We rent small assembly cells to manufacturers by the week. We need a pneumatic parallel gripper for their arms; every customer fits different fingers and few treat it gently.

1. About 1,000 units a year.
2. Two jaws with 13 mm of total travel, each moving at 65 mm/s.
3. 66 N of grip per jaw at 6 bar, whether closing on a part or opening inside one. Air is clean, unoiled and at most 7 bar.
4. Fingers reach up to 75 mm beyond the body. At their tips we need at least 30 N per jaw at 6 bar.
5. Parts of up to 0.5 kg are held by friction while the arm accelerates at 1 g.
6. The point midway between the jaws stays within 0.1 mm over the whole travel, measured at the jaws.
7. No more than 85 mm long, 21 mm wide and 33 mm high without fingers, jaws open or closed. No more than 125 g.
8. Our arms need four 4-40 UNC threads on 19.1 mm lengthwise by 15.1 mm across, and two 3/32 inch dowel holes 15.1 mm apart at mid-length.
9. Our fingers sit on a pad 22.2 by 5.69 mm. From its inner end, 2 mm dowels are at 3.0 and 20.5 mm, and 4-40 screws at 6.4 and 17.5 mm.
10. Grippers stand side by side, so everything connects on one long side: two 10-32 UNF air ports, and our 6 mm square Hall switches, lying lengthwise. Their brackets take two M3 screws 46 mm apart, 5.3 mm below the switch centreline.
11. Indoor use, -20 to 82 °C, 5 million cycles without regreasing.
12. Our stores must be able to renew seals with hand tools, without a press.

The maker should be a general precision shop with sheet work, turning, milling and grinding, and with suppliers for castings, mouldings, extrusions, heat treatment, coatings and standard parts.

The designer's answer:

**What 66 N asks of the air**

Seals and guide will take some of the thrust, so I allow for losing nearly 30%. A 12 mm piston gives 68 N at 6 bar, which leaves 2 N for friction. A 14 mm piston gives 0.6 × π × 14² / 4 = 92 N, which leaves 26 N, and 14 × 8 × 2.55 lip seals are a stock size. At 7 bar the thrust is 108 N, and that is the load for the drive parts.

**Fitting that thrust into 21 mm**

One upright piston with a 45° wedge would have to push both jaws. At the same losses it needs 185 N, so a 19.8 mm bore, and in a 21 mm body that leaves walls of 0.6 mm. Two 14 mm bores side by side need 28 mm before any wall.

Two pistons end to end do fit. They share one through bore: air between them opens the jaws, and air behind them closes them. A web between two blind bores would use length and stop the reamer going through. The bore axis is 8.9 mm above the mounting face, which leaves 1.9 mm of floor. The body is 19 mm wide, with 1.95 mm of wall behind the switch groove.

**Taking the force out without rods**

Rods through the ends would reduce the piston area on one side, and need 6.7 mm of stroke plus perhaps 3 mm of yoke at each end. Added to 71.8 mm over the end plates, that is 91 mm, over the limit. Instead a 2.5 mm hardened dowel stands in each piston and rises through a slot in the bore's roof into the jaw. Force is then equal in both directions.

The slot must never pass a seal in service. The piston is 24.4 mm long, with its seal heels 8.3 mm either side of the pin. At full stroke the inner heel is still 0.15 mm from the slot, and its sealing lip is farther away. The slot only vents the space between the seals. At assembly the inner seal does pass it, so the crown is relieved by 0.35 mm there, with 30° ramps.

The dowel bends over 7.5 mm, from the mouth of the piston's hole to the middle of its hold in the jaw: 108 × 7.5 / 1.53 mm³ = 530 MPa. 60 HRC steel bears that once, but it returns at every grip, so fatigue over 5 million cycles is still to be worked out. It also tips the piston. With a 14 mm lever and 16 mm of skirt, each end of the skirt presses on the bore with at most 108 × 14 / 16 = 94.5 N. The skirt edges are eased so that they ride on grease.

The pads meeting stop the closing stroke. The dowels reaching the ends of their slots stop the opening stroke.

**Long fingers on a short guide**

At 7 bar I expect about 45 N at the tip of a 75 mm finger. It acts 80 mm above the middle of the jaw's foot, so the moment is 3.6 N m. Each jaw has a T foot, 12.44 by 3.44 mm, in a 12.5 by 3.5 mm guide. Its inner end carries a tongue that reaches 7.2 mm past the middle, into a pocket under the other jaw. Closing on a part, this gives 32.9 mm of bearing length and a reaction of 109 N. A jaw that grips inside a part presses its inner end down instead. From two-thirds open, that end lies over the recess of the centring disc, and the floor beside the recess leaves about 29 mm at worst.

Friction follows from that reaction. With a greased coefficient near 0.15, the tip force at 6 bar is about 66 / (1 + 2 × 0.15 × 80 / 32.9) = 38 N, or 36 N on the shorter length.

The jaws are 16MnCr5, case-hardened and ground where they slide. Their finger threads will be used by every customer, and hard steel also suits the hardcoated guide.

**Keeping the jaws on centre**

A rack and pinion would do it, but fine teeth on small tongues move in hardening, and that becomes backlash. A slotted disc can be finished after hardening. A 2 mm dowel hangs from each tongue, 3.2 mm to one side of the middle, and runs in one of two opposite radial slots. The disc turns 93° over the stroke, and its symmetry makes the jaw motions equal.

The slots are 2.015 mm wide. The pivot is 3 mm, so that a grinding wheel can enter the disc's bore. The pin is pressed into the bore's roof and floor with 0.3 mm between it and each closed piston.

The dowels swing out to a radius of 4.63 mm, so a disc small enough for the guide's 9 mm mouth could not hold them. Opening the lips for a full 11.8 mm disc would remove them where an open jaw's tongue bears. The disc therefore has flats 8.8 mm apart. It is lowered between the lips at one angle, then turns in a 12.2 mm recess beneath them.

**Air passages in thin walls**

The opening port leads through a lengthwise drilling and a cross drilling to the middle. The closing port leads to the far end, and a full-length drilling on the other side carries on to the near end. Notches in the gaskets join drillings and bore. Steel balls plug the two drill entries of the opening air. At 65 mm/s both pistons take 20 cm³/s, which is under 5 m/s in the 2.35 mm opening passage.

A magnet in each piston faces the switch groove, 2.45 mm from its floor. The gripper has no cables; hoses and switch leads leave on the port side.

**Making a thousand a year**

The body is milled from 6061-T6 bar and hard anodised. A casting die is hard to justify at this number, and pores could leak. An extruded guide would still need machining to fit. Jaws are milled, pistons turned and anodised. The disc is O1 tool steel, turned, milled, hardened and ground. End plates are blanked from 304 stainless steel with drilled holes, and gaskets are laser-cut from hard fibre. Seals, dowels, magnets, balls and screws are bought. So are the nitrile sheet and the check valves that come with each gripper, which the model does not show.

**Putting it together and renewing seals**

1. Press the balls and pivot pin into the body.
2. Fit magnets and seals to the pistons. Push one piston in from each end, using the slot in its face to turn the pin hole upward.
3. Press the coupling dowels into the jaws, and slide the jaws in. The dowels pass along grooves in the guide floor.
4. With the jaws apart, lower the disc onto its pivot. Push both jaws home together so that the dowels enter the slots.
5. Drop in the drive dowels, and fit an M3 set screw 0.5 mm above each.
6. Fit gaskets, end plates and screws, then test for leaks at 7 bar.

For new seals, first shut off the supply and vent the trapped air from both ports. Remove the fingers, end plates and set screws, and draw the jaws open, which brings the pistons to 0.3 mm inside the body's ends. Then draw out the drive dowels, which are a slip fit, with a slim magnet. A hook behind the pistons' flanges could score the bore, so each piston face has an M2.5 thread: turn an end-plate screw into it, and pull the piston out by the screw's head with pliers. The jaws stay in place. As the pistons go back in, hold the opening port's vent open, or the air shut in between them pushes them out again.

**Check against the brief**

- Volume: met; no piece needs a casting or moulding die.
- Travel: met, 13.4 mm by the sizes and about 13.25 mm once the pin play is taken up.
- Speed: to be tested.
- Grip of 66 N: to be tested, as it rests on the friction allowance. Tip grip: estimated 36 N against 30 N, to be tested.
- Payload: at the longest fingers and a friction coefficient of 0.2, 2 × 0.2 × 36 = 14 N against 0.5 × 19.6 = 9.8 N. To be tested with the tip grip, on which it rests. That is only 1.5 times the load, and gripper practice asks for 2, so fingers for full-weight parts are rubber-faced: at a coefficient of 0.3 they hold 2 × 0.3 × 36 = 21.6 N. Nitrile sheet and its adhesive come with each gripper, to be cut to the customer's fingers. The instructions limit bare 75 mm fingers to 0.35 kg, which needs 6.9 N, about half of what they hold. The buyer has yet to agree to the rubber faces and this limit. The coefficient must be measured on the customer's parts, and the faces will wear.
- Centring: estimated within 0.05 mm, to be tested.
- Size: met, 76.8 × 19 × 29.5 mm against 85 × 21 × 33 mm; open jaws stay inside the length. Mass: met, about 110 g against 125 g.
- Arm, finger, port and switch interfaces: met. Arm threads are on 19.1 × 15.1 mm, dowel holes 15.1 mm apart; pads are 22.2 × 5.69 mm, with dowels at 3.0 and 20.5 mm and screws at 6.4 and 17.5 mm; bracket threads are 46 mm apart, 5.3 mm below the switch.
- Temperature and 5 million cycles: to be tested. The magnets need a grade rated for 82 °C; plain neodymium stops at 80 °C.
- Seal renewal: needs no press, only hex keys, a slim magnet, pliers and a flat driver. Drawing the dowels is to be tested, as they have no thread for a puller.

These weak spots stay open. If one jaw is blocked at a stroke end at 7 bar, a coupling dowel carries 108 / cos 46.3° = 156 N on about 1.3 mm of length, near 2.1 GPa of contact stress, and the pivot carries twice that load, 312 N, in 2.85 mm of roof. Both must be worked out for repeated blocking before release. The guide has no wiper, so grit can enter; the buyer must say which cells are dusty, as those need a wiper. The pistons have no wear bands, and must get them if the life test scores the bore. Walls beside the ports and arm threads are about 0.55 mm, and the bracket threads are only 2.3 mm deep. Safe tightening torques must be worked out; if they are too low, a 21 mm body gives 1 mm more a side. Long fingers magnify guide play: about 0.1 mm either way at a 75 mm tip. Grip is lost with the air, so the cell's valve circuit must hold pressure in a stop. A failed supply or a torn hose would still drop the part, so two pilot-operated check valves with hand vents come with each gripper, one for each hose, and each is opened by the pressure in the other hose. In the ports themselves they would have only 5.2 mm from the port's axis to the switch below. They therefore sit in the hoses, strapped to the arm within 100 mm of the ports. A tear in that last piece of hose would still drop the part, so it needs a guard, which isn't in the model yet, and the buyer must say whether people can reach under the part. How long the seals keep the grip is to be tested.

design.py (build123d, millimetres) builds the pieces and their assembly, and ends with product, the parts list, where each made piece names the folder of its shop programs. Its other words: bodies: what moves as one, the first standing still; joins: how the copies of a body hold; joints: a tree, each at 0 in the pose drawn; stops: copies that meet at the end of a range; loops: pins that close a linkage; order: each copy with the way it comes from, and how far; show: about six seconds of the product at work; along: threaded on before the wire is fixed; yearly: how many are made in a year; spec: the ratings, loads, sizes and flows of such a product; turn: leaves its place by turning; aside: pushed off its place meanwhile; drives: what moves each axis; tools: tool points with their payload.

FILE: design.py
"""Narrow-body pneumatic parallel gripper: 14 mm bore, 13 mm travel, synchronised jaws, inch threads.

Two rodless pistons share one through bore. Air between them opens the jaws, air behind them closes them.
A pin ties each piston to the jaw above it, and a slotted disc under the jaws keeps their motions equal.
Bore, pistons, seals, guide and disc are greased for life with a synthetic PTFE grease.
"""
import math

from build123d import *


# Threads: (major diameter, pitch, tap drill)
M2_5 = (2.5, 0.45, 2.05)
M3 = (3, 0.5, 2.5)
UNC_4_40 = (2.845, 0.635, 2.25)
UNF_10_32 = (4.826, 0.794, 4.05)
DRILL_POINT = 140
TAP_ROOM = 1.5  # pitches of drilled hole under a tap
REAM_ROOM = 0.6  # drilled hole under a reamer
REAM_STOCK = 0.2  # on the diameter
EDGE = 0.2  # broken edges and the mouths of small holes
LEAD_IN = 0.3  # where a part is put into a hole

# Body
LENGTH, WIDTH, HEIGHT = 66.4, 19, 28
BORE, BORE_Z = 14, 8.9  # one through bore for both pistons
LEAD_ANGLE = 30  # of the ramps that the seals' lips pass, and of the disc's flares
FLOOR_Z = 21  # floor of the jaw guide
GUIDE_W, GUIDE_H, MOUTH_W = 12.5, 3.5, 9
SWITCH_GROOVE_W, SWITCH_GROOVE_DEPTH = 6.35, 0.55  # seat of the 6 mm square Hall switches
SWITCH_HOLE_Y, SWITCH_HOLE_Z, SWITCH_THREAD = 23, 3.6, 2.3  # two M3 for the switch brackets, as deep as the bore allows
MOUNT_X, MOUNT_Y, MOUNT_THREAD = 15.1, 19.1, 3.8  # four 4-40 UNC in the mounting face
MOUNT_DOWEL, MOUNT_DOWEL_DEPTH = 2.41, 4  # slip fit for two 3/32 inch dowels
FIXTURE_D, FIXTURE_X, FIXTURE_Y, FIXTURE_DEPTH = 2.4, -7.1, 15, 3

# Air. Three drillings run along the bore. On the port side one leads from the opening port to the middle, where a cross
# drilling enters the bore, and one from the closing port to the far end. The third, on the other side, joins both ends.
PORT_Z, OPEN_PORT_Y, CLOSE_PORT_Y = 17.1, -11, 16  # two 10-32 UNF ports
PORT_THREAD, PORT_DEPTH = 4.5, 4.7  # for a fitting's 4 mm stud with its 0.5 sealing washer
PORT_THROAT = 3.3  # chip room under the tap, narrower so that it clears the bore and the floor groove
PASSAGE, PASSAGE_X, PASSAGE_Z = 2.4, 4.1, 16.9
OPEN_PASSAGE, OPEN_PASSAGE_DEPTH = 2.35, 32.85  # leaves stock to ream its ball's seat afterwards; its point ends at the middle
CROSS_PASSAGE_Z, CROSS_PASSAGE_DEPTH = 15.9, 7.2
BALL, BALL_SEAT, BALL_SEAT_DEPTH, BALL_DEPTH = 2.5, 2.45, 2, 1.4  # pressed plugs of the opening air's two drillings

# Jaw
STROKE = 6.7
GUIDE_PLAY = 0.03  # a side; the hardcoat takes 0.012 of it, and the jaws are ground to suit
JAW_Z = FLOOR_Z + GUIDE_PLAY
JAW_LENGTH, PAD_LENGTH, PAD_W, PAD_Z = 26.6, 22.2, 5.69, 29.5
FOOT_W, FOOT_H = GUIDE_W - 2 * GUIDE_PLAY, GUIDE_H - 2 * GUIDE_PLAY
JAW_H, STEP_H = PAD_Z - JAW_Z, HEIGHT - JAW_Z
FOOT_CHAMFER, ROOT_R = 0.5, 0.5
PAD_DOWEL, PAD_DOWEL_DEPTH, PAD_DOWELS = 2.005, 3, (3, 20.5)  # for the fingers' 2 mm dowels, from the inner end
PAD_THREAD, PAD_SCREWS = 4.8, (6.4, 17.5)  # 4-40 UNC for the fingers
TONGUE_R, TONGUE_Y = 5.2, 2  # the foot's round tongue, which reaches past the middle
TONGUE_GAP = 0.6  # between the tongue and the other jaw's pocket
TONGUE_LEAD = 0.6  # chamfers at its tip and on the other flank, which start the jaw into the guide and ride on the grease
POCKET_H = FOOT_H + TONGUE_GAP

# Drive pin, from the piston up into the jaw
DRIVE_Y = 14
DRIVE_PIN, DRIVE_PIN_L, DRIVE_PIN_Z = 2.5, 16, 8.7
DRIVE_HOLE, DRIVE_MOUTH = 2.52, 0.5  # close slip fit in piston and jaw, and the chamfer that finds the pin
SET_SCREW_L, SET_SCREW_THREAD, SET_SOCKET, SET_SOCKET_DEPTH = 3, 5.1, 1.5, 1.2  # M3, plugs the hole over the pin
SET_SCREW_GAP = 0.5  # a turn short of the pin, so that it cannot jack the jaw against the lips
ROOF_SLOT_W, ROOF_SLOT_SPARE = 2.8, 0.2  # its outer end is the opening stop
ROOF_SLOT_Y = (DRIVE_Y - DRIVE_PIN / 2 - ROOF_SLOT_SPARE, DRIVE_Y + STROKE + DRIVE_PIN / 2)
ROOF_RELIEF, ROOF_RELIEF_DEPTH = 10, 0.35  # lifts the slot's edges clear of the inner seal's free lip as it is pushed past
ROOF_RELIEF_Y = (ROOF_SLOT_Y[0], ROOF_SLOT_Y[1] - 0.4)  # at full depth, with a ramp beyond each end
ROOF_RELIEF_RISE = (BORE - ROOF_RELIEF) / 2 + ROOF_RELIEF_DEPTH  # of its axis above the bore's

# Synchroniser
SCALLOP = 9.6  # in the lips, where the recess's cutter goes down
RECESS, RECESS_Z = 12.2, 18.75  # reaches in under the lips
PIVOT = 3
PIVOT_L, PIVOT_Z = 20, 0.5  # ordered within 0.1 of its length, and set by a stepped punch that stops on the mounting face
PIVOT_HOLE = PIVOT - 0.015  # reamed in line; the pin is pressed into the bore's floor and roof, and shuts off the air in both
DISC, DISC_H, DISC_BORE = 11.8, 2.2, PIVOT + 0.015
COUPLING_PIN, COUPLING_X, COUPLING_Y = 2, 3.2, STROKE / 2
COUPLING_PIN_L, COUPLING_HOLE = 5, COUPLING_PIN - 0.015  # pressed into the tongue from below
COUPLING_PIN_DROP = 1.5  # under the sole, set by a stepped punch that stops on it, so that a long pin clears the floor groove
COUPLING_PIN_Z = JAW_Z - COUPLING_PIN_DROP
DISC_SLOT_W, DISC_SLOT_R = COUPLING_PIN + 0.015, COUPLING_X - 0.07
DISC_FLARE = 0.4  # at the slots' mouths, beyond the pins' travel
DISC_SWING = math.degrees(math.atan2(COUPLING_Y, COUPLING_X))  # each way from square
DISC_FLATS, DISC_ENTRY = 8.8, 64  # the flats pass the lips only at this angle from square, where the slots face the incoming pins
FLOOR_GROOVE_W = 2.2  # way of the coupling pin as its jaw slides in
FLOOR_GROOVE_Z = 19.35

# Piston
PISTON, PISTON_L = BORE - 0.08, 24.4
SKIRT_LEAD, SKIRT_LEAD_DEPTH = 0.3, 0.1  # eases both edges of the skirt, so that they ride on the grease
DRIVER_SLOT, DRIVER_SLOT_W, DRIVER_SLOT_DEPTH = 10, 1.2, 1.5  # a round-bottomed slot in each face, by which a driver sets it under the drive pin
FLANGE, FLANGE_W = 11, 0.9  # under the bore's size, so that air reaches the lips
PISTON_HOLE_DEPTH = BORE / 2 + BORE_Z - DRIVE_PIN_Z
PULL_THREAD = 4  # M2.5 in each face, by which an end plate's screw draws the piston out
SEAL_ID, SEAL_H, SEAL_GROOVE_W = 8, 2.55, 3  # groove for a pneumatic lip seal 14 x 8 x 2.55
SEAL_LIP, SEAL_LIP_T = 0.2, 0.5  # each lip stands out by the first until it is fitted
SEAL_HEEL = PISTON_L / 2 - FLANGE_W - SEAL_GROOVE_W
MAGNET, MAGNET_H, MAGNET_POCKET, MAGNET_POCKET_DEPTH = 4, 3, 4.05, 3.5

# End plate, gasket and screws
PLATE_W, PLATE_T, PLATE_Z, PLATE_R = 18.4, 1.9, (0.3, 21.3), 0.3
SIDE_RELIEF, SIDE_RELIEF_L = 0.35, 7  # clears the switches
GUIDE_RELIEF, GUIDE_RELIEF_L = 0.6, 11.6  # clears the jaws
GASKET_T = 0.8  # hard fibre jointing, a solid seat for the screws: at their 0.5 N m it bears 21 MPa, and gives only some hundredths
GASKET_NOTCH = 2
SCREW_X, SCREW_Z = 7.1, (2.5, 19)
SCREW_L, SCREW_THREAD, SCREW_HOLE = 8, 6.5, 2.7
HEAD, HEAD_H, HEAD_R, SOCKET, SOCKET_DEPTH, SOCKET_MOUTH = 4.5, 2.5, 0.5, 2, 1.4, 2.5
KNURLS, KNURL_DEPTH, KNURL_H = 36, 0.06, 1.9

SCREW_PLACES = [(side * SCREW_X, z) for z in SCREW_Z for side in (-1, 1)]
MOUNT_PLACES = [(a * MOUNT_X / 2, b * MOUNT_Y / 2) for a in (-1, 1) for b in (-1, 1)]
UP = (Align.CENTER, Align.CENTER, Align.MIN)


def point_length(d):
    return d / 2 / math.tan(math.radians(DRILL_POINT / 2))


def pilot(d):
    """The stock drill that goes before a reamer."""
    return round((d - REAM_STOCK) * 20) / 20


def tap_drill_depth(thread, depth):
    return math.ceil((depth + TAP_ROOM * thread[1]) * 10) / 10


def drilled(d, depth):
    """A blind hole that ends in the drill's point, at each of the current places."""
    Hole(d / 2, depth)
    with Locations((0, 0, -depth)):
        Cone(0, d / 2, point_length(d), align=(Align.CENTER, Align.CENTER, Align.MAX), mode=Mode.SUBTRACT)


def tapped(thread, depth):
    Hole(thread[0] / 2, depth)
    drilled(thread[2], tap_drill_depth(thread, depth))


def chamfered(d, depth, mouth=EDGE):
    CounterSinkHole(d / 2, d / 2 + mouth, depth, counter_sink_angle=90)


def reamed(d, depth, mouth=EDGE):
    chamfered(d, depth, mouth)
    drilled(pilot(d), depth + REAM_ROOM)


def make_body():
    """Origin in the middle of the mounting face; the bore runs along y, and the ports look toward +x."""
    near_end = Plane.XZ.offset(LENGTH / 2)
    far_end = Plane((0, LENGTH / 2, 0), x_dir=(-1, 0, 0), z_dir=(0, 1, 0))
    port_side = Plane.YZ.offset(WIDTH / 2)
    mounting_face = Plane((0, 0, 0), x_dir=(1, 0, 0), z_dir=(0, 0, -1))
    with BuildPart() as body:
        Box(WIDTH, LENGTH, HEIGHT, align=UP)
        # Jaw guide with its mouths broken, and the synchroniser's recess under its scalloped lips
        with Locations((0, 0, FLOOR_Z)):
            Box(MOUTH_W, LENGTH, HEIGHT, align=UP, mode=Mode.SUBTRACT)
            Box(GUIDE_W, LENGTH, GUIDE_H, align=UP, mode=Mode.SUBTRACT)
        with Locations((0, 0, HEIGHT)):
            Hole(SCALLOP / 2, HEIGHT - RECESS_Z)
        with Locations((0, 0, RECESS_Z)):
            Cylinder(RECESS / 2, FLOOR_Z - RECESS_Z, align=UP, mode=Mode.SUBTRACT)
        levels = body.edges().group_by(Axis.Z)
        chamfer(levels[0] + levels[-1], EDGE)
        for end in (near_end, far_end):
            with BuildSketch(end), Locations((0, FLOOR_Z + GUIDE_H / 2)):
                Rectangle(GUIDE_W + 2 * EDGE, GUIDE_H + 2 * EDGE)
            extrude(amount=-EDGE, taper=45, mode=Mode.SUBTRACT)
        # Grooves for the coupling pins, each from its own end of the guide
        with BuildSketch(Plane.XY.offset(FLOOR_GROOVE_Z)):
            for side in (-1, 1):
                with Locations((side * COUPLING_X, side * LENGTH / 4)):
                    Rectangle(FLOOR_GROOVE_W, LENGTH / 2)
        extrude(amount=FLOOR_Z - FLOOR_GROOVE_Z, mode=Mode.SUBTRACT)
        # Bore, and the slots in its roof with their reliefs
        with Locations(near_end, far_end), Locations((0, BORE_Z)):
            CounterSinkHole(BORE / 2, BORE / 2 + LEAD_IN, LENGTH / 2, counter_sink_angle=2 * LEAD_ANGLE)
        with BuildSketch(Plane.XY.offset(BORE_Z)):
            with GridLocations(0, sum(ROOF_SLOT_Y), 1, 2):
                SlotOverall(ROOF_SLOT_Y[1] - ROOF_SLOT_Y[0], ROOF_SLOT_W, rotation=90)
        extrude(amount=FLOOR_Z - BORE_Z, mode=Mode.SUBTRACT)
        relief, ramp = Plane.XY.offset(BORE_Z + ROOF_RELIEF_RISE), ROOF_RELIEF / 2 / math.tan(math.radians(LEAD_ANGLE))
        inner, outer = ROOF_RELIEF_Y
        with BuildSketch(relief):
            Polygon((0, inner - ramp), (ROOF_RELIEF / 2, inner), (ROOF_RELIEF / 2, outer), (0, outer + ramp), align=None)
            mirror(about=Plane.XZ)
        revolve(axis=Axis(relief.origin, relief.y_dir), mode=Mode.SUBTRACT)
        # Holes of the end faces, the mounting face and the port side
        with Locations(near_end, far_end), Locations(*SCREW_PLACES):
            tapped(M2_5, SCREW_THREAD)
        with Locations(mounting_face):
            chamfered(PIVOT_HOLE, FLOOR_Z, LEAD_IN)
            with Locations(*MOUNT_PLACES):
                tapped(UNC_4_40, MOUNT_THREAD)
            with GridLocations(MOUNT_X, 0, 2, 1):
                reamed(MOUNT_DOWEL, MOUNT_DOWEL_DEPTH)
            with Locations((FIXTURE_X, -FIXTURE_Y), (FIXTURE_X, FIXTURE_Y)):
                drilled(FIXTURE_D, FIXTURE_DEPTH)
        with Locations(port_side):
            with Locations((0, BORE_Z)):
                Box(LENGTH, SWITCH_GROOVE_W, 2 * SWITCH_GROOVE_DEPTH, mode=Mode.SUBTRACT)
            with Locations((-SWITCH_HOLE_Y, SWITCH_HOLE_Z), (SWITCH_HOLE_Y, SWITCH_HOLE_Z)):
                tapped(M3, SWITCH_THREAD)
            with Locations((OPEN_PORT_Y, PORT_Z), (CLOSE_PORT_Y, PORT_Z)):
                Hole(UNF_10_32[0] / 2, PORT_THREAD)
                Hole(UNF_10_32[2] / 2, PORT_DEPTH)
                Hole(PORT_THROAT / 2, tap_drill_depth(UNF_10_32, PORT_THREAD))
            with Locations((0, CROSS_PASSAGE_Z)):
                chamfered(BALL_SEAT, BALL_SEAT_DEPTH)
                drilled(pilot(BALL_SEAT), CROSS_PASSAGE_DEPTH)
        # Air passages along the bore
        with Locations(near_end):
            with Locations((PASSAGE_X, PASSAGE_Z)):
                chamfered(BALL_SEAT, BALL_SEAT_DEPTH)
                drilled(OPEN_PASSAGE, OPEN_PASSAGE_DEPTH)
            with Locations((-PASSAGE_X, PASSAGE_Z)):
                Hole(PASSAGE / 2, LENGTH)
        with Locations(far_end), Locations((-PASSAGE_X, PASSAGE_Z)):
            drilled(PASSAGE, LENGTH / 2 - CLOSE_PORT_Y)
    return body.part


def foot_edge(off=0):
    """The foot's inner edge, moved off the metal by off: the tongue's tip, the ends of the straight between tongue and pocket, and the pocket's tip."""
    tongue, pocket = Vector(-FOOT_W / 2, TONGUE_Y), Vector(FOOT_W / 2, -TONGUE_Y)
    tongue_r, pocket_r = TONGUE_R + off, TONGUE_R + TONGUE_GAP - off
    across = pocket - tongue
    normal = across.normalized().rotate(Axis.Z, math.degrees(math.acos((tongue_r + pocket_r) / across.length)))
    return tongue + Vector(0, tongue_r), tongue + normal * tongue_r, pocket - normal * pocket_r, pocket - Vector(0, pocket_r)


def make_jaw():
    """Origin under the pad's inner end, on the foot's sole; the jaw lies toward -y."""
    reach = TONGUE_Y + TONGUE_R
    tongue_tip, tongue_root, pocket_root, pocket_tip = foot_edge()
    with BuildPart() as jaw:
        with BuildSketch(Plane.XZ.offset(-reach)) as section:
            Rectangle(FOOT_W, FOOT_H, align=(Align.CENTER, Align.MIN))
            chamfer(section.vertices(), FOOT_CHAMFER)
            Rectangle(PAD_W, JAW_H, align=(Align.CENTER, Align.MIN))
            fillet([v for v in section.vertices() if abs(v.Y - FOOT_H) < 0.01 and abs(v.X) < PAD_W / 2 + 0.01], ROOT_R)
        extrude(amount=reach + JAW_LENGTH)
        # The rib ends at the middle, and steps down behind the pad
        with BuildSketch(Plane.YZ):
            with Locations((0, FOOT_H)):
                RectangleRounded(JAW_LENGTH, JAW_H, ROOT_R, align=Align.MIN)
            with Locations((-PAD_LENGTH, STEP_H)):
                RectangleRounded(JAW_LENGTH, JAW_H, ROOT_R, align=(Align.MAX, Align.MIN))
        extrude(amount=FOOT_W, both=True, mode=Mode.SUBTRACT)
        chamfer(jaw.edges().group_by(Axis.Z)[-1], EDGE)
        # The ends that bear when the fingers tip the jaw: its heel, and the tip of its tongue
        chamfer(jaw.edges().group_by(Axis.Y)[0], LEAD_IN)
        with BuildSketch(Plane.YZ), Locations((reach, 0), (reach, FOOT_H)):
            RegularPolygon(TONGUE_LEAD, 4)
        extrude(amount=FOOT_W, both=True, mode=Mode.SUBTRACT)
        with BuildSketch(), Locations(tongue_tip, pocket_tip):
            RegularPolygon(TONGUE_LEAD, 4)
        extrude(amount=FOOT_H, mode=Mode.SUBTRACT)
        # Tongue on one side, pocket for the other jaw's tongue on the other
        with BuildPart(mode=Mode.SUBTRACT) as pocket:
            with BuildSketch():
                with BuildLine():
                    RadiusArc(tongue_tip, tongue_root, TONGUE_R)
                    Line(tongue_root, pocket_root)
                    RadiusArc(pocket_root, pocket_tip, -(TONGUE_R + TONGUE_GAP))
                    Polyline(pocket_tip, (FOOT_W, pocket_tip.Y), (FOOT_W, 2 * reach), (-FOOT_W, 2 * reach), (-FOOT_W, reach), tongue_tip)
                make_face()
            extrude(amount=POCKET_H)
            fillet(pocket.edges().group_by(Axis.Z)[-1], ROOT_R)
        # Holes for the coupling pin, the fingers' dowels and screws, and the drive pin with its set screw
        with Locations(Plane((-COUPLING_X, COUPLING_Y, 0), z_dir=(0, 0, -1))):
            chamfered(COUPLING_HOLE, JAW_H, LEAD_IN)
        with Locations((-COUPLING_X, COUPLING_Y, FOOT_H)):
            chamfered(COUPLING_HOLE, FOOT_H / 2)
        with Locations(*[(0, -y, JAW_H) for y in PAD_DOWELS]):
            reamed(PAD_DOWEL, PAD_DOWEL_DEPTH, EDGE / 2)
        with Locations(*[(0, -y, JAW_H) for y in PAD_SCREWS]):
            Hole(UNC_4_40[0] / 2, PAD_THREAD)
            Hole(UNC_4_40[2] / 2, JAW_H)
        with Locations((0, -DRIVE_Y, JAW_H)):
            Hole(M3[0] / 2, SET_SCREW_THREAD)
            Hole(DRIVE_HOLE / 2, JAW_H)
    return jaw.part


def make_piston():
    """Along y, about its middle; the pin hole looks up and the magnet's pocket toward +x."""
    edge, top = PISTON / 2 - SKIRT_LEAD_DEPTH, SEAL_HEEL - SKIRT_LEAD
    with BuildPart() as piston:
        with BuildSketch(Plane.XY.rotated((0, 90, 0))) as half:
            Polygon((0, -SEAL_HEEL), (edge, -SEAL_HEEL), (PISTON / 2, -top), (PISTON / 2, top), (edge, SEAL_HEEL), (0, SEAL_HEEL), align=None)
            Rectangle(SEAL_ID / 2, PISTON_L, align=(Align.MIN, Align.CENTER))
            with Locations((0, -(PISTON_L - FLANGE_W) / 2), (0, (PISTON_L - FLANGE_W) / 2)):
                Rectangle(FLANGE / 2, FLANGE_W, align=(Align.MIN, Align.CENTER))
            chamfer([v for v in half.vertices() if v.X > 0 and abs(v.Y) > PISTON_L / 2 - 0.01], LEAD_IN)
        revolve(axis=Axis.Y)
        with Locations((0, 0, BORE / 2)):
            reamed(DRIVE_HOLE, PISTON_HOLE_DEPTH, DRIVE_MOUTH)
        with Locations(Plane.YZ.offset(BORE / 2)):
            chamfered(MAGNET_POCKET, MAGNET_POCKET_DEPTH, LEAD_IN)
        with GridLocations(0, PISTON_L + DRIVER_SLOT - 2 * DRIVER_SLOT_DEPTH, 1, 2):
            Cylinder(DRIVER_SLOT / 2, DRIVER_SLOT_W, mode=Mode.SUBTRACT)
        with Locations(Plane.XZ.offset(PISTON_L / 2), Plane.ZX.offset(PISTON_L / 2)):
            tapped(M2_5, PULL_THREAD)
    return piston.part


def slot_mouth(off=0):
    """Where a slot's flank ends and where its flare ends, outside the disc; moved off the metal by off."""
    start = Vector(math.sqrt(DISC ** 2 - DISC_SLOT_W ** 2) / 2 - DISC_FLARE, DISC_SLOT_W / 2)
    start += Vector(math.tan(math.radians(LEAD_ANGLE / 2)), -1) * off
    return start, start + Vector(2 * DISC_FLARE, 0).rotate(Axis.Z, LEAD_ANGLE)


def make_synchroniser():
    """A disc with two flats and two opposite radial slots, one for each jaw's coupling pin; the bore's lead-in marks its underside."""
    start, end = slot_mouth()
    with BuildPart() as disc:
        Cylinder(DISC / 2, DISC_H, align=UP)
        chamfer(disc.edges().filter_by(GeomType.CIRCLE), EDGE)
        with Locations(-Plane.XY):
            chamfered(DISC_BORE, DISC_H, LEAD_IN)
        with BuildSketch():
            with PolarLocations(DISC_SLOT_R + DISC / 4, 2):
                SlotCenterToCenter(DISC / 2, DISC_SLOT_W)
            with PolarLocations(0, 2):
                Polygon((start.X, -start.Y), (end.X, -end.Y), end, start, align=None)
            with PolarLocations(DISC_FLATS / 2, 2, start_angle=-DISC_ENTRY):
                Rectangle(DISC / 2, DISC, align=(Align.MIN, Align.CENTER))
        extrude(amount=DISC_H, mode=Mode.SUBTRACT)
    return disc.part


def plate_corners():
    """Outline of the end plate and its gasket, anticlockwise from the lower right corner."""
    x, (low, high) = PLATE_W / 2, PLATE_Z
    below, above = BORE_Z - SIDE_RELIEF_L / 2, BORE_Z + SIDE_RELIEF_L / 2
    right = [(x, low), (x, below - SIDE_RELIEF), (x - SIDE_RELIEF, below), (x - SIDE_RELIEF, above), (x, above + SIDE_RELIEF),
             (x, high), (GUIDE_RELIEF_L / 2 + GUIDE_RELIEF, high), (GUIDE_RELIEF_L / 2, high - GUIDE_RELIEF)]
    return right + [(-u, v) for u, v in reversed(right)]


def plate_outline():
    with BuildSketch() as outline:
        Polygon(*plate_corners(), align=None)
        fillet(outline.vertices(), PLATE_R)
        with Locations(*SCREW_PLACES):
            Circle(SCREW_HOLE / 2, mode=Mode.SUBTRACT)
    return outline.sketch


def make_end_plate():
    outline = plate_outline()
    with BuildPart() as plate:
        extrude(outline, amount=PLATE_T)
        fillet(plate.faces().sort_by(Axis.Z)[-1].outer_wire().edges(), EDGE)
    return plate.part


def make_gasket():
    """Its two notches lead the closing air between the drillings and the end of the bore."""
    outline = plate_outline()
    notch = Vector(PASSAGE_X, PASSAGE_Z - BORE_Z)
    with BuildPart() as gasket:
        extrude(outline, amount=GASKET_T)
        with BuildSketch():
            with Locations((0, BORE_Z)):
                Circle(BORE / 2)
                for side in (-1, 1):
                    SlotCenterPoint((side * notch.X / 2, notch.Y / 2), (side * notch.X, notch.Y), GASKET_NOTCH)
        extrude(amount=GASKET_T, mode=Mode.SUBTRACT)
    return gasket.part


def make_lip_seal():
    """Heel on z = 0, lips toward the pressure at +z."""
    inner, outer = SEAL_ID / 2, BORE / 2
    middle, root, lip = (inner + outer) / 2, 0.45 * SEAL_H, 0.85 * SEAL_H
    heel = outer - SEAL_LIP
    with BuildPart() as seal:
        with BuildSketch(Plane.XZ):
            Polygon((inner, 0), (heel, 0), (heel, root), (outer + SEAL_LIP, lip), (outer, SEAL_H), (outer - SEAL_LIP_T, SEAL_H),
                    (middle + SEAL_LIP_T / 2, root), (middle - SEAL_LIP_T / 2, root),
                    (inner + SEAL_LIP_T, SEAL_H), (inner, SEAL_H), (inner - SEAL_LIP, lip), (inner, root), align=None)
        revolve(axis=Axis.Z)
    return seal.part


def dowel(d, length):
    """Hardened pin to ISO 8734, standing on z = 0, with a lead at both ends."""
    with BuildPart() as pin:
        Cylinder(d / 2, length, align=UP)
        chamfer(pin.edges().filter_by(GeomType.CIRCLE), 0.08 * d)
    return pin.part


def make_drive_pin():
    return dowel(DRIVE_PIN, DRIVE_PIN_L)


def make_pivot_pin():
    return dowel(PIVOT, PIVOT_L)


def make_coupling_pin():
    return dowel(COUPLING_PIN, COUPLING_PIN_L)


def make_ball_plug():
    with BuildPart() as ball:
        Sphere(BALL / 2)
    return ball.part


def make_magnet():
    with BuildPart() as magnet:
        Cylinder(MAGNET / 2, MAGNET_H, align=UP)
        chamfer(magnet.edges().filter_by(GeomType.CIRCLE), EDGE)
    return magnet.part


def make_set_screw():
    with BuildPart() as screw:
        Cylinder(M3[0] / 2, SET_SCREW_L, align=(Align.CENTER, Align.CENTER, Align.MAX))
        chamfer(screw.edges().sort_by(Axis.Z)[0], LEAD_IN)
        with BuildSketch():
            RegularPolygon(SET_SOCKET / 2, 6, major_radius=False)
        extrude(amount=-SET_SOCKET_DEPTH, mode=Mode.SUBTRACT)
    return screw.part


def make_cap_screw():
    with BuildPart() as screw:
        Cylinder(HEAD / 2, HEAD_H, align=UP)
        fillet(screw.edges().sort_by(Axis.Z)[-1], HEAD_R)
        with BuildSketch():
            with PolarLocations(HEAD / 2, KNURLS):
                RegularPolygon(KNURL_DEPTH, 4)
        extrude(amount=KNURL_H, mode=Mode.SUBTRACT)
        with BuildSketch(Plane.XY.offset(HEAD_H)):
            RegularPolygon(SOCKET / 2, 6, major_radius=False)
        extrude(amount=-SOCKET_DEPTH, mode=Mode.SUBTRACT)
        with Locations((0, 0, HEAD_H)):
            Cone(0, SOCKET_MOUTH / 2, SOCKET_MOUTH / 3, align=(Align.CENTER, Align.CENTER, Align.MAX), mode=Mode.SUBTRACT)
        Cylinder(M2_5[0] / 2, SCREW_L, align=(Align.CENTER, Align.CENTER, Align.MAX))
        chamfer(screw.edges().sort_by(Axis.Z)[0], LEAD_IN)
    return screw.part


if __name__ == "__main__":
    jaw, piston, seal, magnet = make_jaw(), make_piston(), make_lip_seal(), make_magnet()
    drive_pin, coupling_pin, set_screw, ball = make_drive_pin(), make_coupling_pin(), make_set_screw(), make_ball_plug()
    gasket, end_plate, cap_screw = make_gasket(), make_end_plate(), make_cap_screw()
    halves = [Rot(0, 0, 0), Rot(0, 0, 180)]  # near and far
    pistons = [Pos(0, side * DRIVE_Y, BORE_Z) for side in (-1, 1)]
    ends = [half * Pos(0, -LENGTH / 2 - GASKET_T, 0) * Rot(90, 0, 0) for half in halves]  # the plates' inner faces
    assembly = Compound(children=[
        Location() * make_body(),  # Body-1
        Pos(0, 0, PIVOT_Z) * make_pivot_pin(),  # Pivot pin-1
        Pos(WIDTH / 2 - BALL_DEPTH, 0, CROSS_PASSAGE_Z) * ball,  # Ball plug-1
        Pos(PASSAGE_X, BALL_DEPTH - LENGTH / 2, PASSAGE_Z) * ball,  # Ball plug-2
        Pos(0, 0, RECESS_Z) * Rot(0, 0, -DISC_SWING) * make_synchroniser(),  # Synchroniser-1
        *[place * piston for place in pistons],  # Piston
        *[place * Rot(turn, 0, 0) * Pos(0, 0, SEAL_HEEL) * seal for place in pistons for turn in (90, -90)],  # Lip seal
        *[place * Rot(0, 90, 0) * Pos(0, 0, BORE / 2 - MAGNET_POCKET_DEPTH) * magnet for place in pistons],  # Magnet
        *[half * Pos(0, 0, JAW_Z) * jaw for half in halves],  # Jaw
        *[half * Pos(-COUPLING_X, COUPLING_Y, COUPLING_PIN_Z) * coupling_pin for half in halves],  # Coupling pin
        *[half * Pos(0, -DRIVE_Y, DRIVE_PIN_Z) * drive_pin for half in halves],  # Drive pin
        *[half * Pos(0, -DRIVE_Y, DRIVE_PIN_Z + DRIVE_PIN_L + SET_SCREW_GAP + SET_SCREW_L) * set_screw for half in halves],  # Set screw
        *[end * Pos(0, 0, -GASKET_T) * gasket for end in ends],  # Gasket
        *[end * end_plate for end in ends],  # End plate
        *[end * Pos(x, z, PLATE_T) * cap_screw for end in ends for x, z in SCREW_PLACES],  # Cap screw
    ])


SIDES = [(1, "near", -1), (2, "far", 1)]  # copy, end of the body, and the way that its jaw opens along y
RATED_BAR, TOP_BAR = 6, 7
THRUST = RATED_BAR / 10 * math.pi * BORE ** 2 / 4  # 92 N a piston
GRIP, JAW_SPEED = 66, 65  # N a jaw at the rated pressure, after the friction of seals and guide; mm a second
FINGER, FINGER_FACTOR = 75, 0.58  # the longest finger, and the share of the grip that is left at its tip
APART = 2 * STROKE  # the jaws stand this far out while the disc goes in
PORT_MOUTH = WIDTH / 2 - 1

product = {
    "name": "Pneumatic parallel gripper, 14 mm bore, 13 mm travel",
    "yearly": 1000,
    "pieces": {
        "Body": {"folder": "body", "material": "aluminium 6061-T6", "finish": "#8b7f73 anodised aluminium"},
        "Jaw": {"folder": "jaw", "material": "case-hardening steel 16MnCr5", "finish": "blackened steel"},
        "Piston": {"folder": "piston", "material": "aluminium 6061-T6", "finish": "anodised aluminium"},
        "Synchroniser": {"folder": "synchroniser", "material": "tool steel O1", "finish": "ground steel"},
        "End plate": {"folder": "end_plate", "material": "stainless steel 304", "finish": "stainless steel"},
        "Gasket": {"folder": "gasket", "material": "card", "finish": "#2f2924 fibre"},  # nitrile-bonded aramid fibre jointing
        "Lip seal": {"bought": "pneumatic piston lip seal 14 x 8 x 2.55, nitrile u-cup, 16 bar", "material": "rubber NBR", "finish": "black rubber", "grams": 0.25},
        "Magnet": {"bought": "MAGNET 4x3"},
        "Drive pin": {"bought": "hardened dowel pin 2.5 m6 x 16, steel, ISO 8734", "material": "hardened steel, 60 HRC", "finish": "ground steel", "grams": 0.61},
        "Pivot pin": {"bought": "hardened dowel pin 3 m6 x 20, steel, ISO 8734, length within 0.1", "material": "hardened steel, 60 HRC", "finish": "ground steel", "grams": 1.1},
        "Coupling pin": {"bought": "hardened dowel pin 2 m6 x 5, steel, black oxide, ISO 8734", "material": "hardened steel, 60 HRC", "finish": "blackened steel", "grams": 0.12},
        "Ball plug": {"bought": "BALL 2.5"},
        "Set screw": {"bought": "ISO4026 M3x3", "finish": "blackened steel"},
        "Cap screw": {"bought": "ISO4762 M2.5x8", "finish": "blackened steel"},
    },
    "bodies": {
        "frame": ["Body-1"],
        **{f"{end} jaw": [f"Jaw-{n}", f"Coupling pin-{n}", f"Drive pin-{n}", f"Set screw-{n}"] for n, end, way in SIDES},
        **{f"{end} piston": [f"Piston-{n}", f"Magnet-{n}", f"Lip seal-{2 * n - 1}", f"Lip seal-{2 * n}"] for n, end, way in SIDES},
        "synchroniser": ["Synchroniser-1"],
    },
    "joins": [
        # Pivot pin and balls also shut off air. The pin goes in wet with anaerobic retaining compound, which keeps it from
        # scoring the bore's floor; compound is wicked into all the pressed seats afterwards
        ["Pivot pin-1", "Body-1", "press"],
        ["Pivot pin-1", "Body-1", "glue"],
        *[[f"Ball plug-{n}", "Body-1", "press"] for n in (1, 2)],
        # The coupling pins go in wet with retaining compound, as hardening may ease their holes
        *[[f"Coupling pin-{n}", f"Jaw-{n}", how] for n in (1, 2) for how in ("press", "glue")],
        *[[f"Magnet-{n}", f"Piston-{n}", "glue"] for n in (1, 2)],
        # The set screws have no seat; their glue is a thread locker that a hex key undoes
        *[[f"Set screw-{n}", f"Jaw-{n}", "glue"] for n in (1, 2)],
    ],
    "joints": [
        *[{"name": f"{end} {part}", "type": "slide", "on": "frame", "moves": f"{end} {part}", "at": [0, way * DRIVE_Y, z], "axis": [0, way, 0], "range": [0, STROKE]}
          for part, z in (("jaw", JAW_Z + FOOT_H / 2), ("piston", BORE_Z)) for n, end, way in SIDES],
        {"name": "synchroniser", "type": "hinge", "on": "frame", "moves": "synchroniser", "at": [0, 0, RECESS_Z + DISC_H / 2], "axis": [0, 0, 1], "range": [0, 2 * DISC_SWING]},
    ],
    "loops": [
        *[{"between": [f"{end} piston", f"{end} jaw"], "at": [0, way * DRIVE_Y, BORE_Z + PISTON / 4], "axis": [0, 0, 1]} for n, end, way in SIDES],
        *[{"between": ["synchroniser", f"{end} jaw"], "type": "slot", "at": [way * COUPLING_X, -way * COUPLING_Y, RECESS_Z + DISC_H / 2], "axis": [0, 0, 1],
           "along": [COUPLING_X, -COUPLING_Y, 0]} for n, end, way in SIDES],
    ],
    "stops": [
        *[{"joint": f"{end} jaw", "at": 0, "between": ["Jaw-1", "Jaw-2"]} for n, end, way in SIDES],
        *[{"joint": f"{end} jaw", "at": STROKE, "between": [f"Drive pin-{n}", "Body-1"]} for n, end, way in SIDES],
    ],
    # Supply: air at up to 7 bar from an outside 5/2 valve, 2 cm3 a stroke, through a pilot-operated check valve
    # in each hose, which comes with the gripper. The gripper has no boards or cables:
    # its Hall switches, which the pistons' magnets trip, are sold separately.
    # Both pistons are fed from the same two ports, so these two drives are one controlled axis
    "drives": [{"joint": f"{end} jaw", "by": ["Body-1", f"Piston-{n}"], "rated": GRIP, "peak": GRIP * TOP_BAR / RATED_BAR, "speed": JAW_SPEED} for n, end, way in SIDES],
    "tools": [{"on": "Jaw-1", "at": [0, 0, PAD_Z], "payload_kg": 0.5}],
    "order": [
        {"put": ["Body-1"]},
        {"put": ["Ball plug-1"], "from": [1, 0, 0], "travel": 6},
        {"put": ["Ball plug-2"], "from": [0, -1, 0], "travel": 6},
        {"put": ["Pivot pin-1"], "from": [0, 0, -1], "travel": 25},
        *[step for n, end, way in SIDES for step in (
            {"group": f"piston {n}", "steps": [
                {"put": [f"Piston-{n}"]},
                {"put": [f"Magnet-{n}"], "from": [1, 0, 0], "travel": 8},
                {"put": [f"Lip seal-{2 * n - 1}"], "from": [0, -1, 0], "travel": 8},
                {"put": [f"Lip seal-{2 * n}"], "from": [0, 1, 0], "travel": 8}]},
            # A flat driver clocks the greased piston, and its collar on the body's end sets the depth
            {"put": [f"@piston {n}"], "from": [0, way, 0], "travel": 36})],
        *[step for n, end, way in SIDES for step in (
            {"group": f"jaw {n}", "steps": [{"put": [f"Jaw-{n}"]}, {"put": [f"Coupling pin-{n}"], "from": [0, 0, -1], "travel": 8}]},
            {"put": [f"@jaw {n}"], "from": [0, way, 0], "travel": 44})],
        # The disc goes down between the parted jaws, clocked by its flats between the lips. Both jaws are then
        # pushed home together: their pins enter the flared slots and turn the disc to its closed angle
        {"put": ["Synchroniser-1"], "from": [0, 0, 1], "travel": 14, "turn": {"at": [0, 0, RECESS_Z], "axis": [0, 0, 1], "angle": DISC_SWING + DISC_ENTRY},
         "aside": {f"{piece}-{n}": [0, way * APART, 0] for n, end, way in SIDES for piece in ("Jaw", "Coupling pin")}},
        {"put": ["Drive pin-1", "Drive pin-2"], "from": [0, 0, 1], "travel": 24},
        {"put": ["Set screw-1", "Set screw-2"], "from": [0, 0, 1], "travel": 8},
        *[step for n, end, way in SIDES for step in (
            {"put": [f"Gasket-{n}"], "from": [0, way, 0], "travel": 8},
            {"put": [f"End plate-{n}"], "from": [0, way, 0], "travel": 8},
            {"put": [f"Cap screw-{4 * n - k}" for k in range(4)], "from": [0, way, 0], "travel": 12})],
    ],
    "show": [
        {"move": {"near jaw": STROKE}, "seconds": 1.2},
        {"move": {"near jaw": STROKE / 3}, "seconds": 0.8},
        {"move": {"near jaw": STROKE}, "seconds": 0.8},
        {"move": {"near jaw": 0}, "seconds": 1.2},
        {"move": {"near jaw": STROKE}, "seconds": 1},
        {"move": {"near jaw": 0}, "seconds": 1},
    ],
    "spec": {
        "size": [76.8, 19, 29.5],
        "grams": 110,
        "work": [{"drive": f"{end} piston", "by": "fluid", "out": f"{end} jaw", "travel": STROKE, "newtons": GRIP, "rated": THRUST} for n, end, way in SIDES],
        "loads": [
            {"in": "Body-1", "bar": TOP_BAR},
            *[{"on": f"Jaw-{n}", "newtons": GRIP * TOP_BAR / RATED_BAR * FINGER_FACTOR, "way": [0, way, 0], "at": [0, 0, HEIGHT + FINGER]} for n, end, way in SIDES],
        ],
        "mates": [["Body-1", "10-32"], ["Body-1", "4-40"], ["Jaw-1", "4-40"], ["Jaw-2", "4-40"]],
        "flows": [
            {"of": "air", "bar": TOP_BAR, "in": [PORT_MOUTH, OPEN_PORT_Y, PORT_Z], "out": [BORE / 4, 0, BORE_Z], "bore": 1.5},
            {"of": "air", "bar": TOP_BAR, "in": [PORT_MOUTH, CLOSE_PORT_Y, PORT_Z], "out": [0, 3 - LENGTH / 2, BORE_Z], "bore": 0.7},
            {"of": "air", "bar": TOP_BAR, "in": [PORT_MOUTH, CLOSE_PORT_Y, PORT_Z], "out": [0, LENGTH / 2 - 3, BORE_Z], "bore": 0.7},
        ],
    },
}
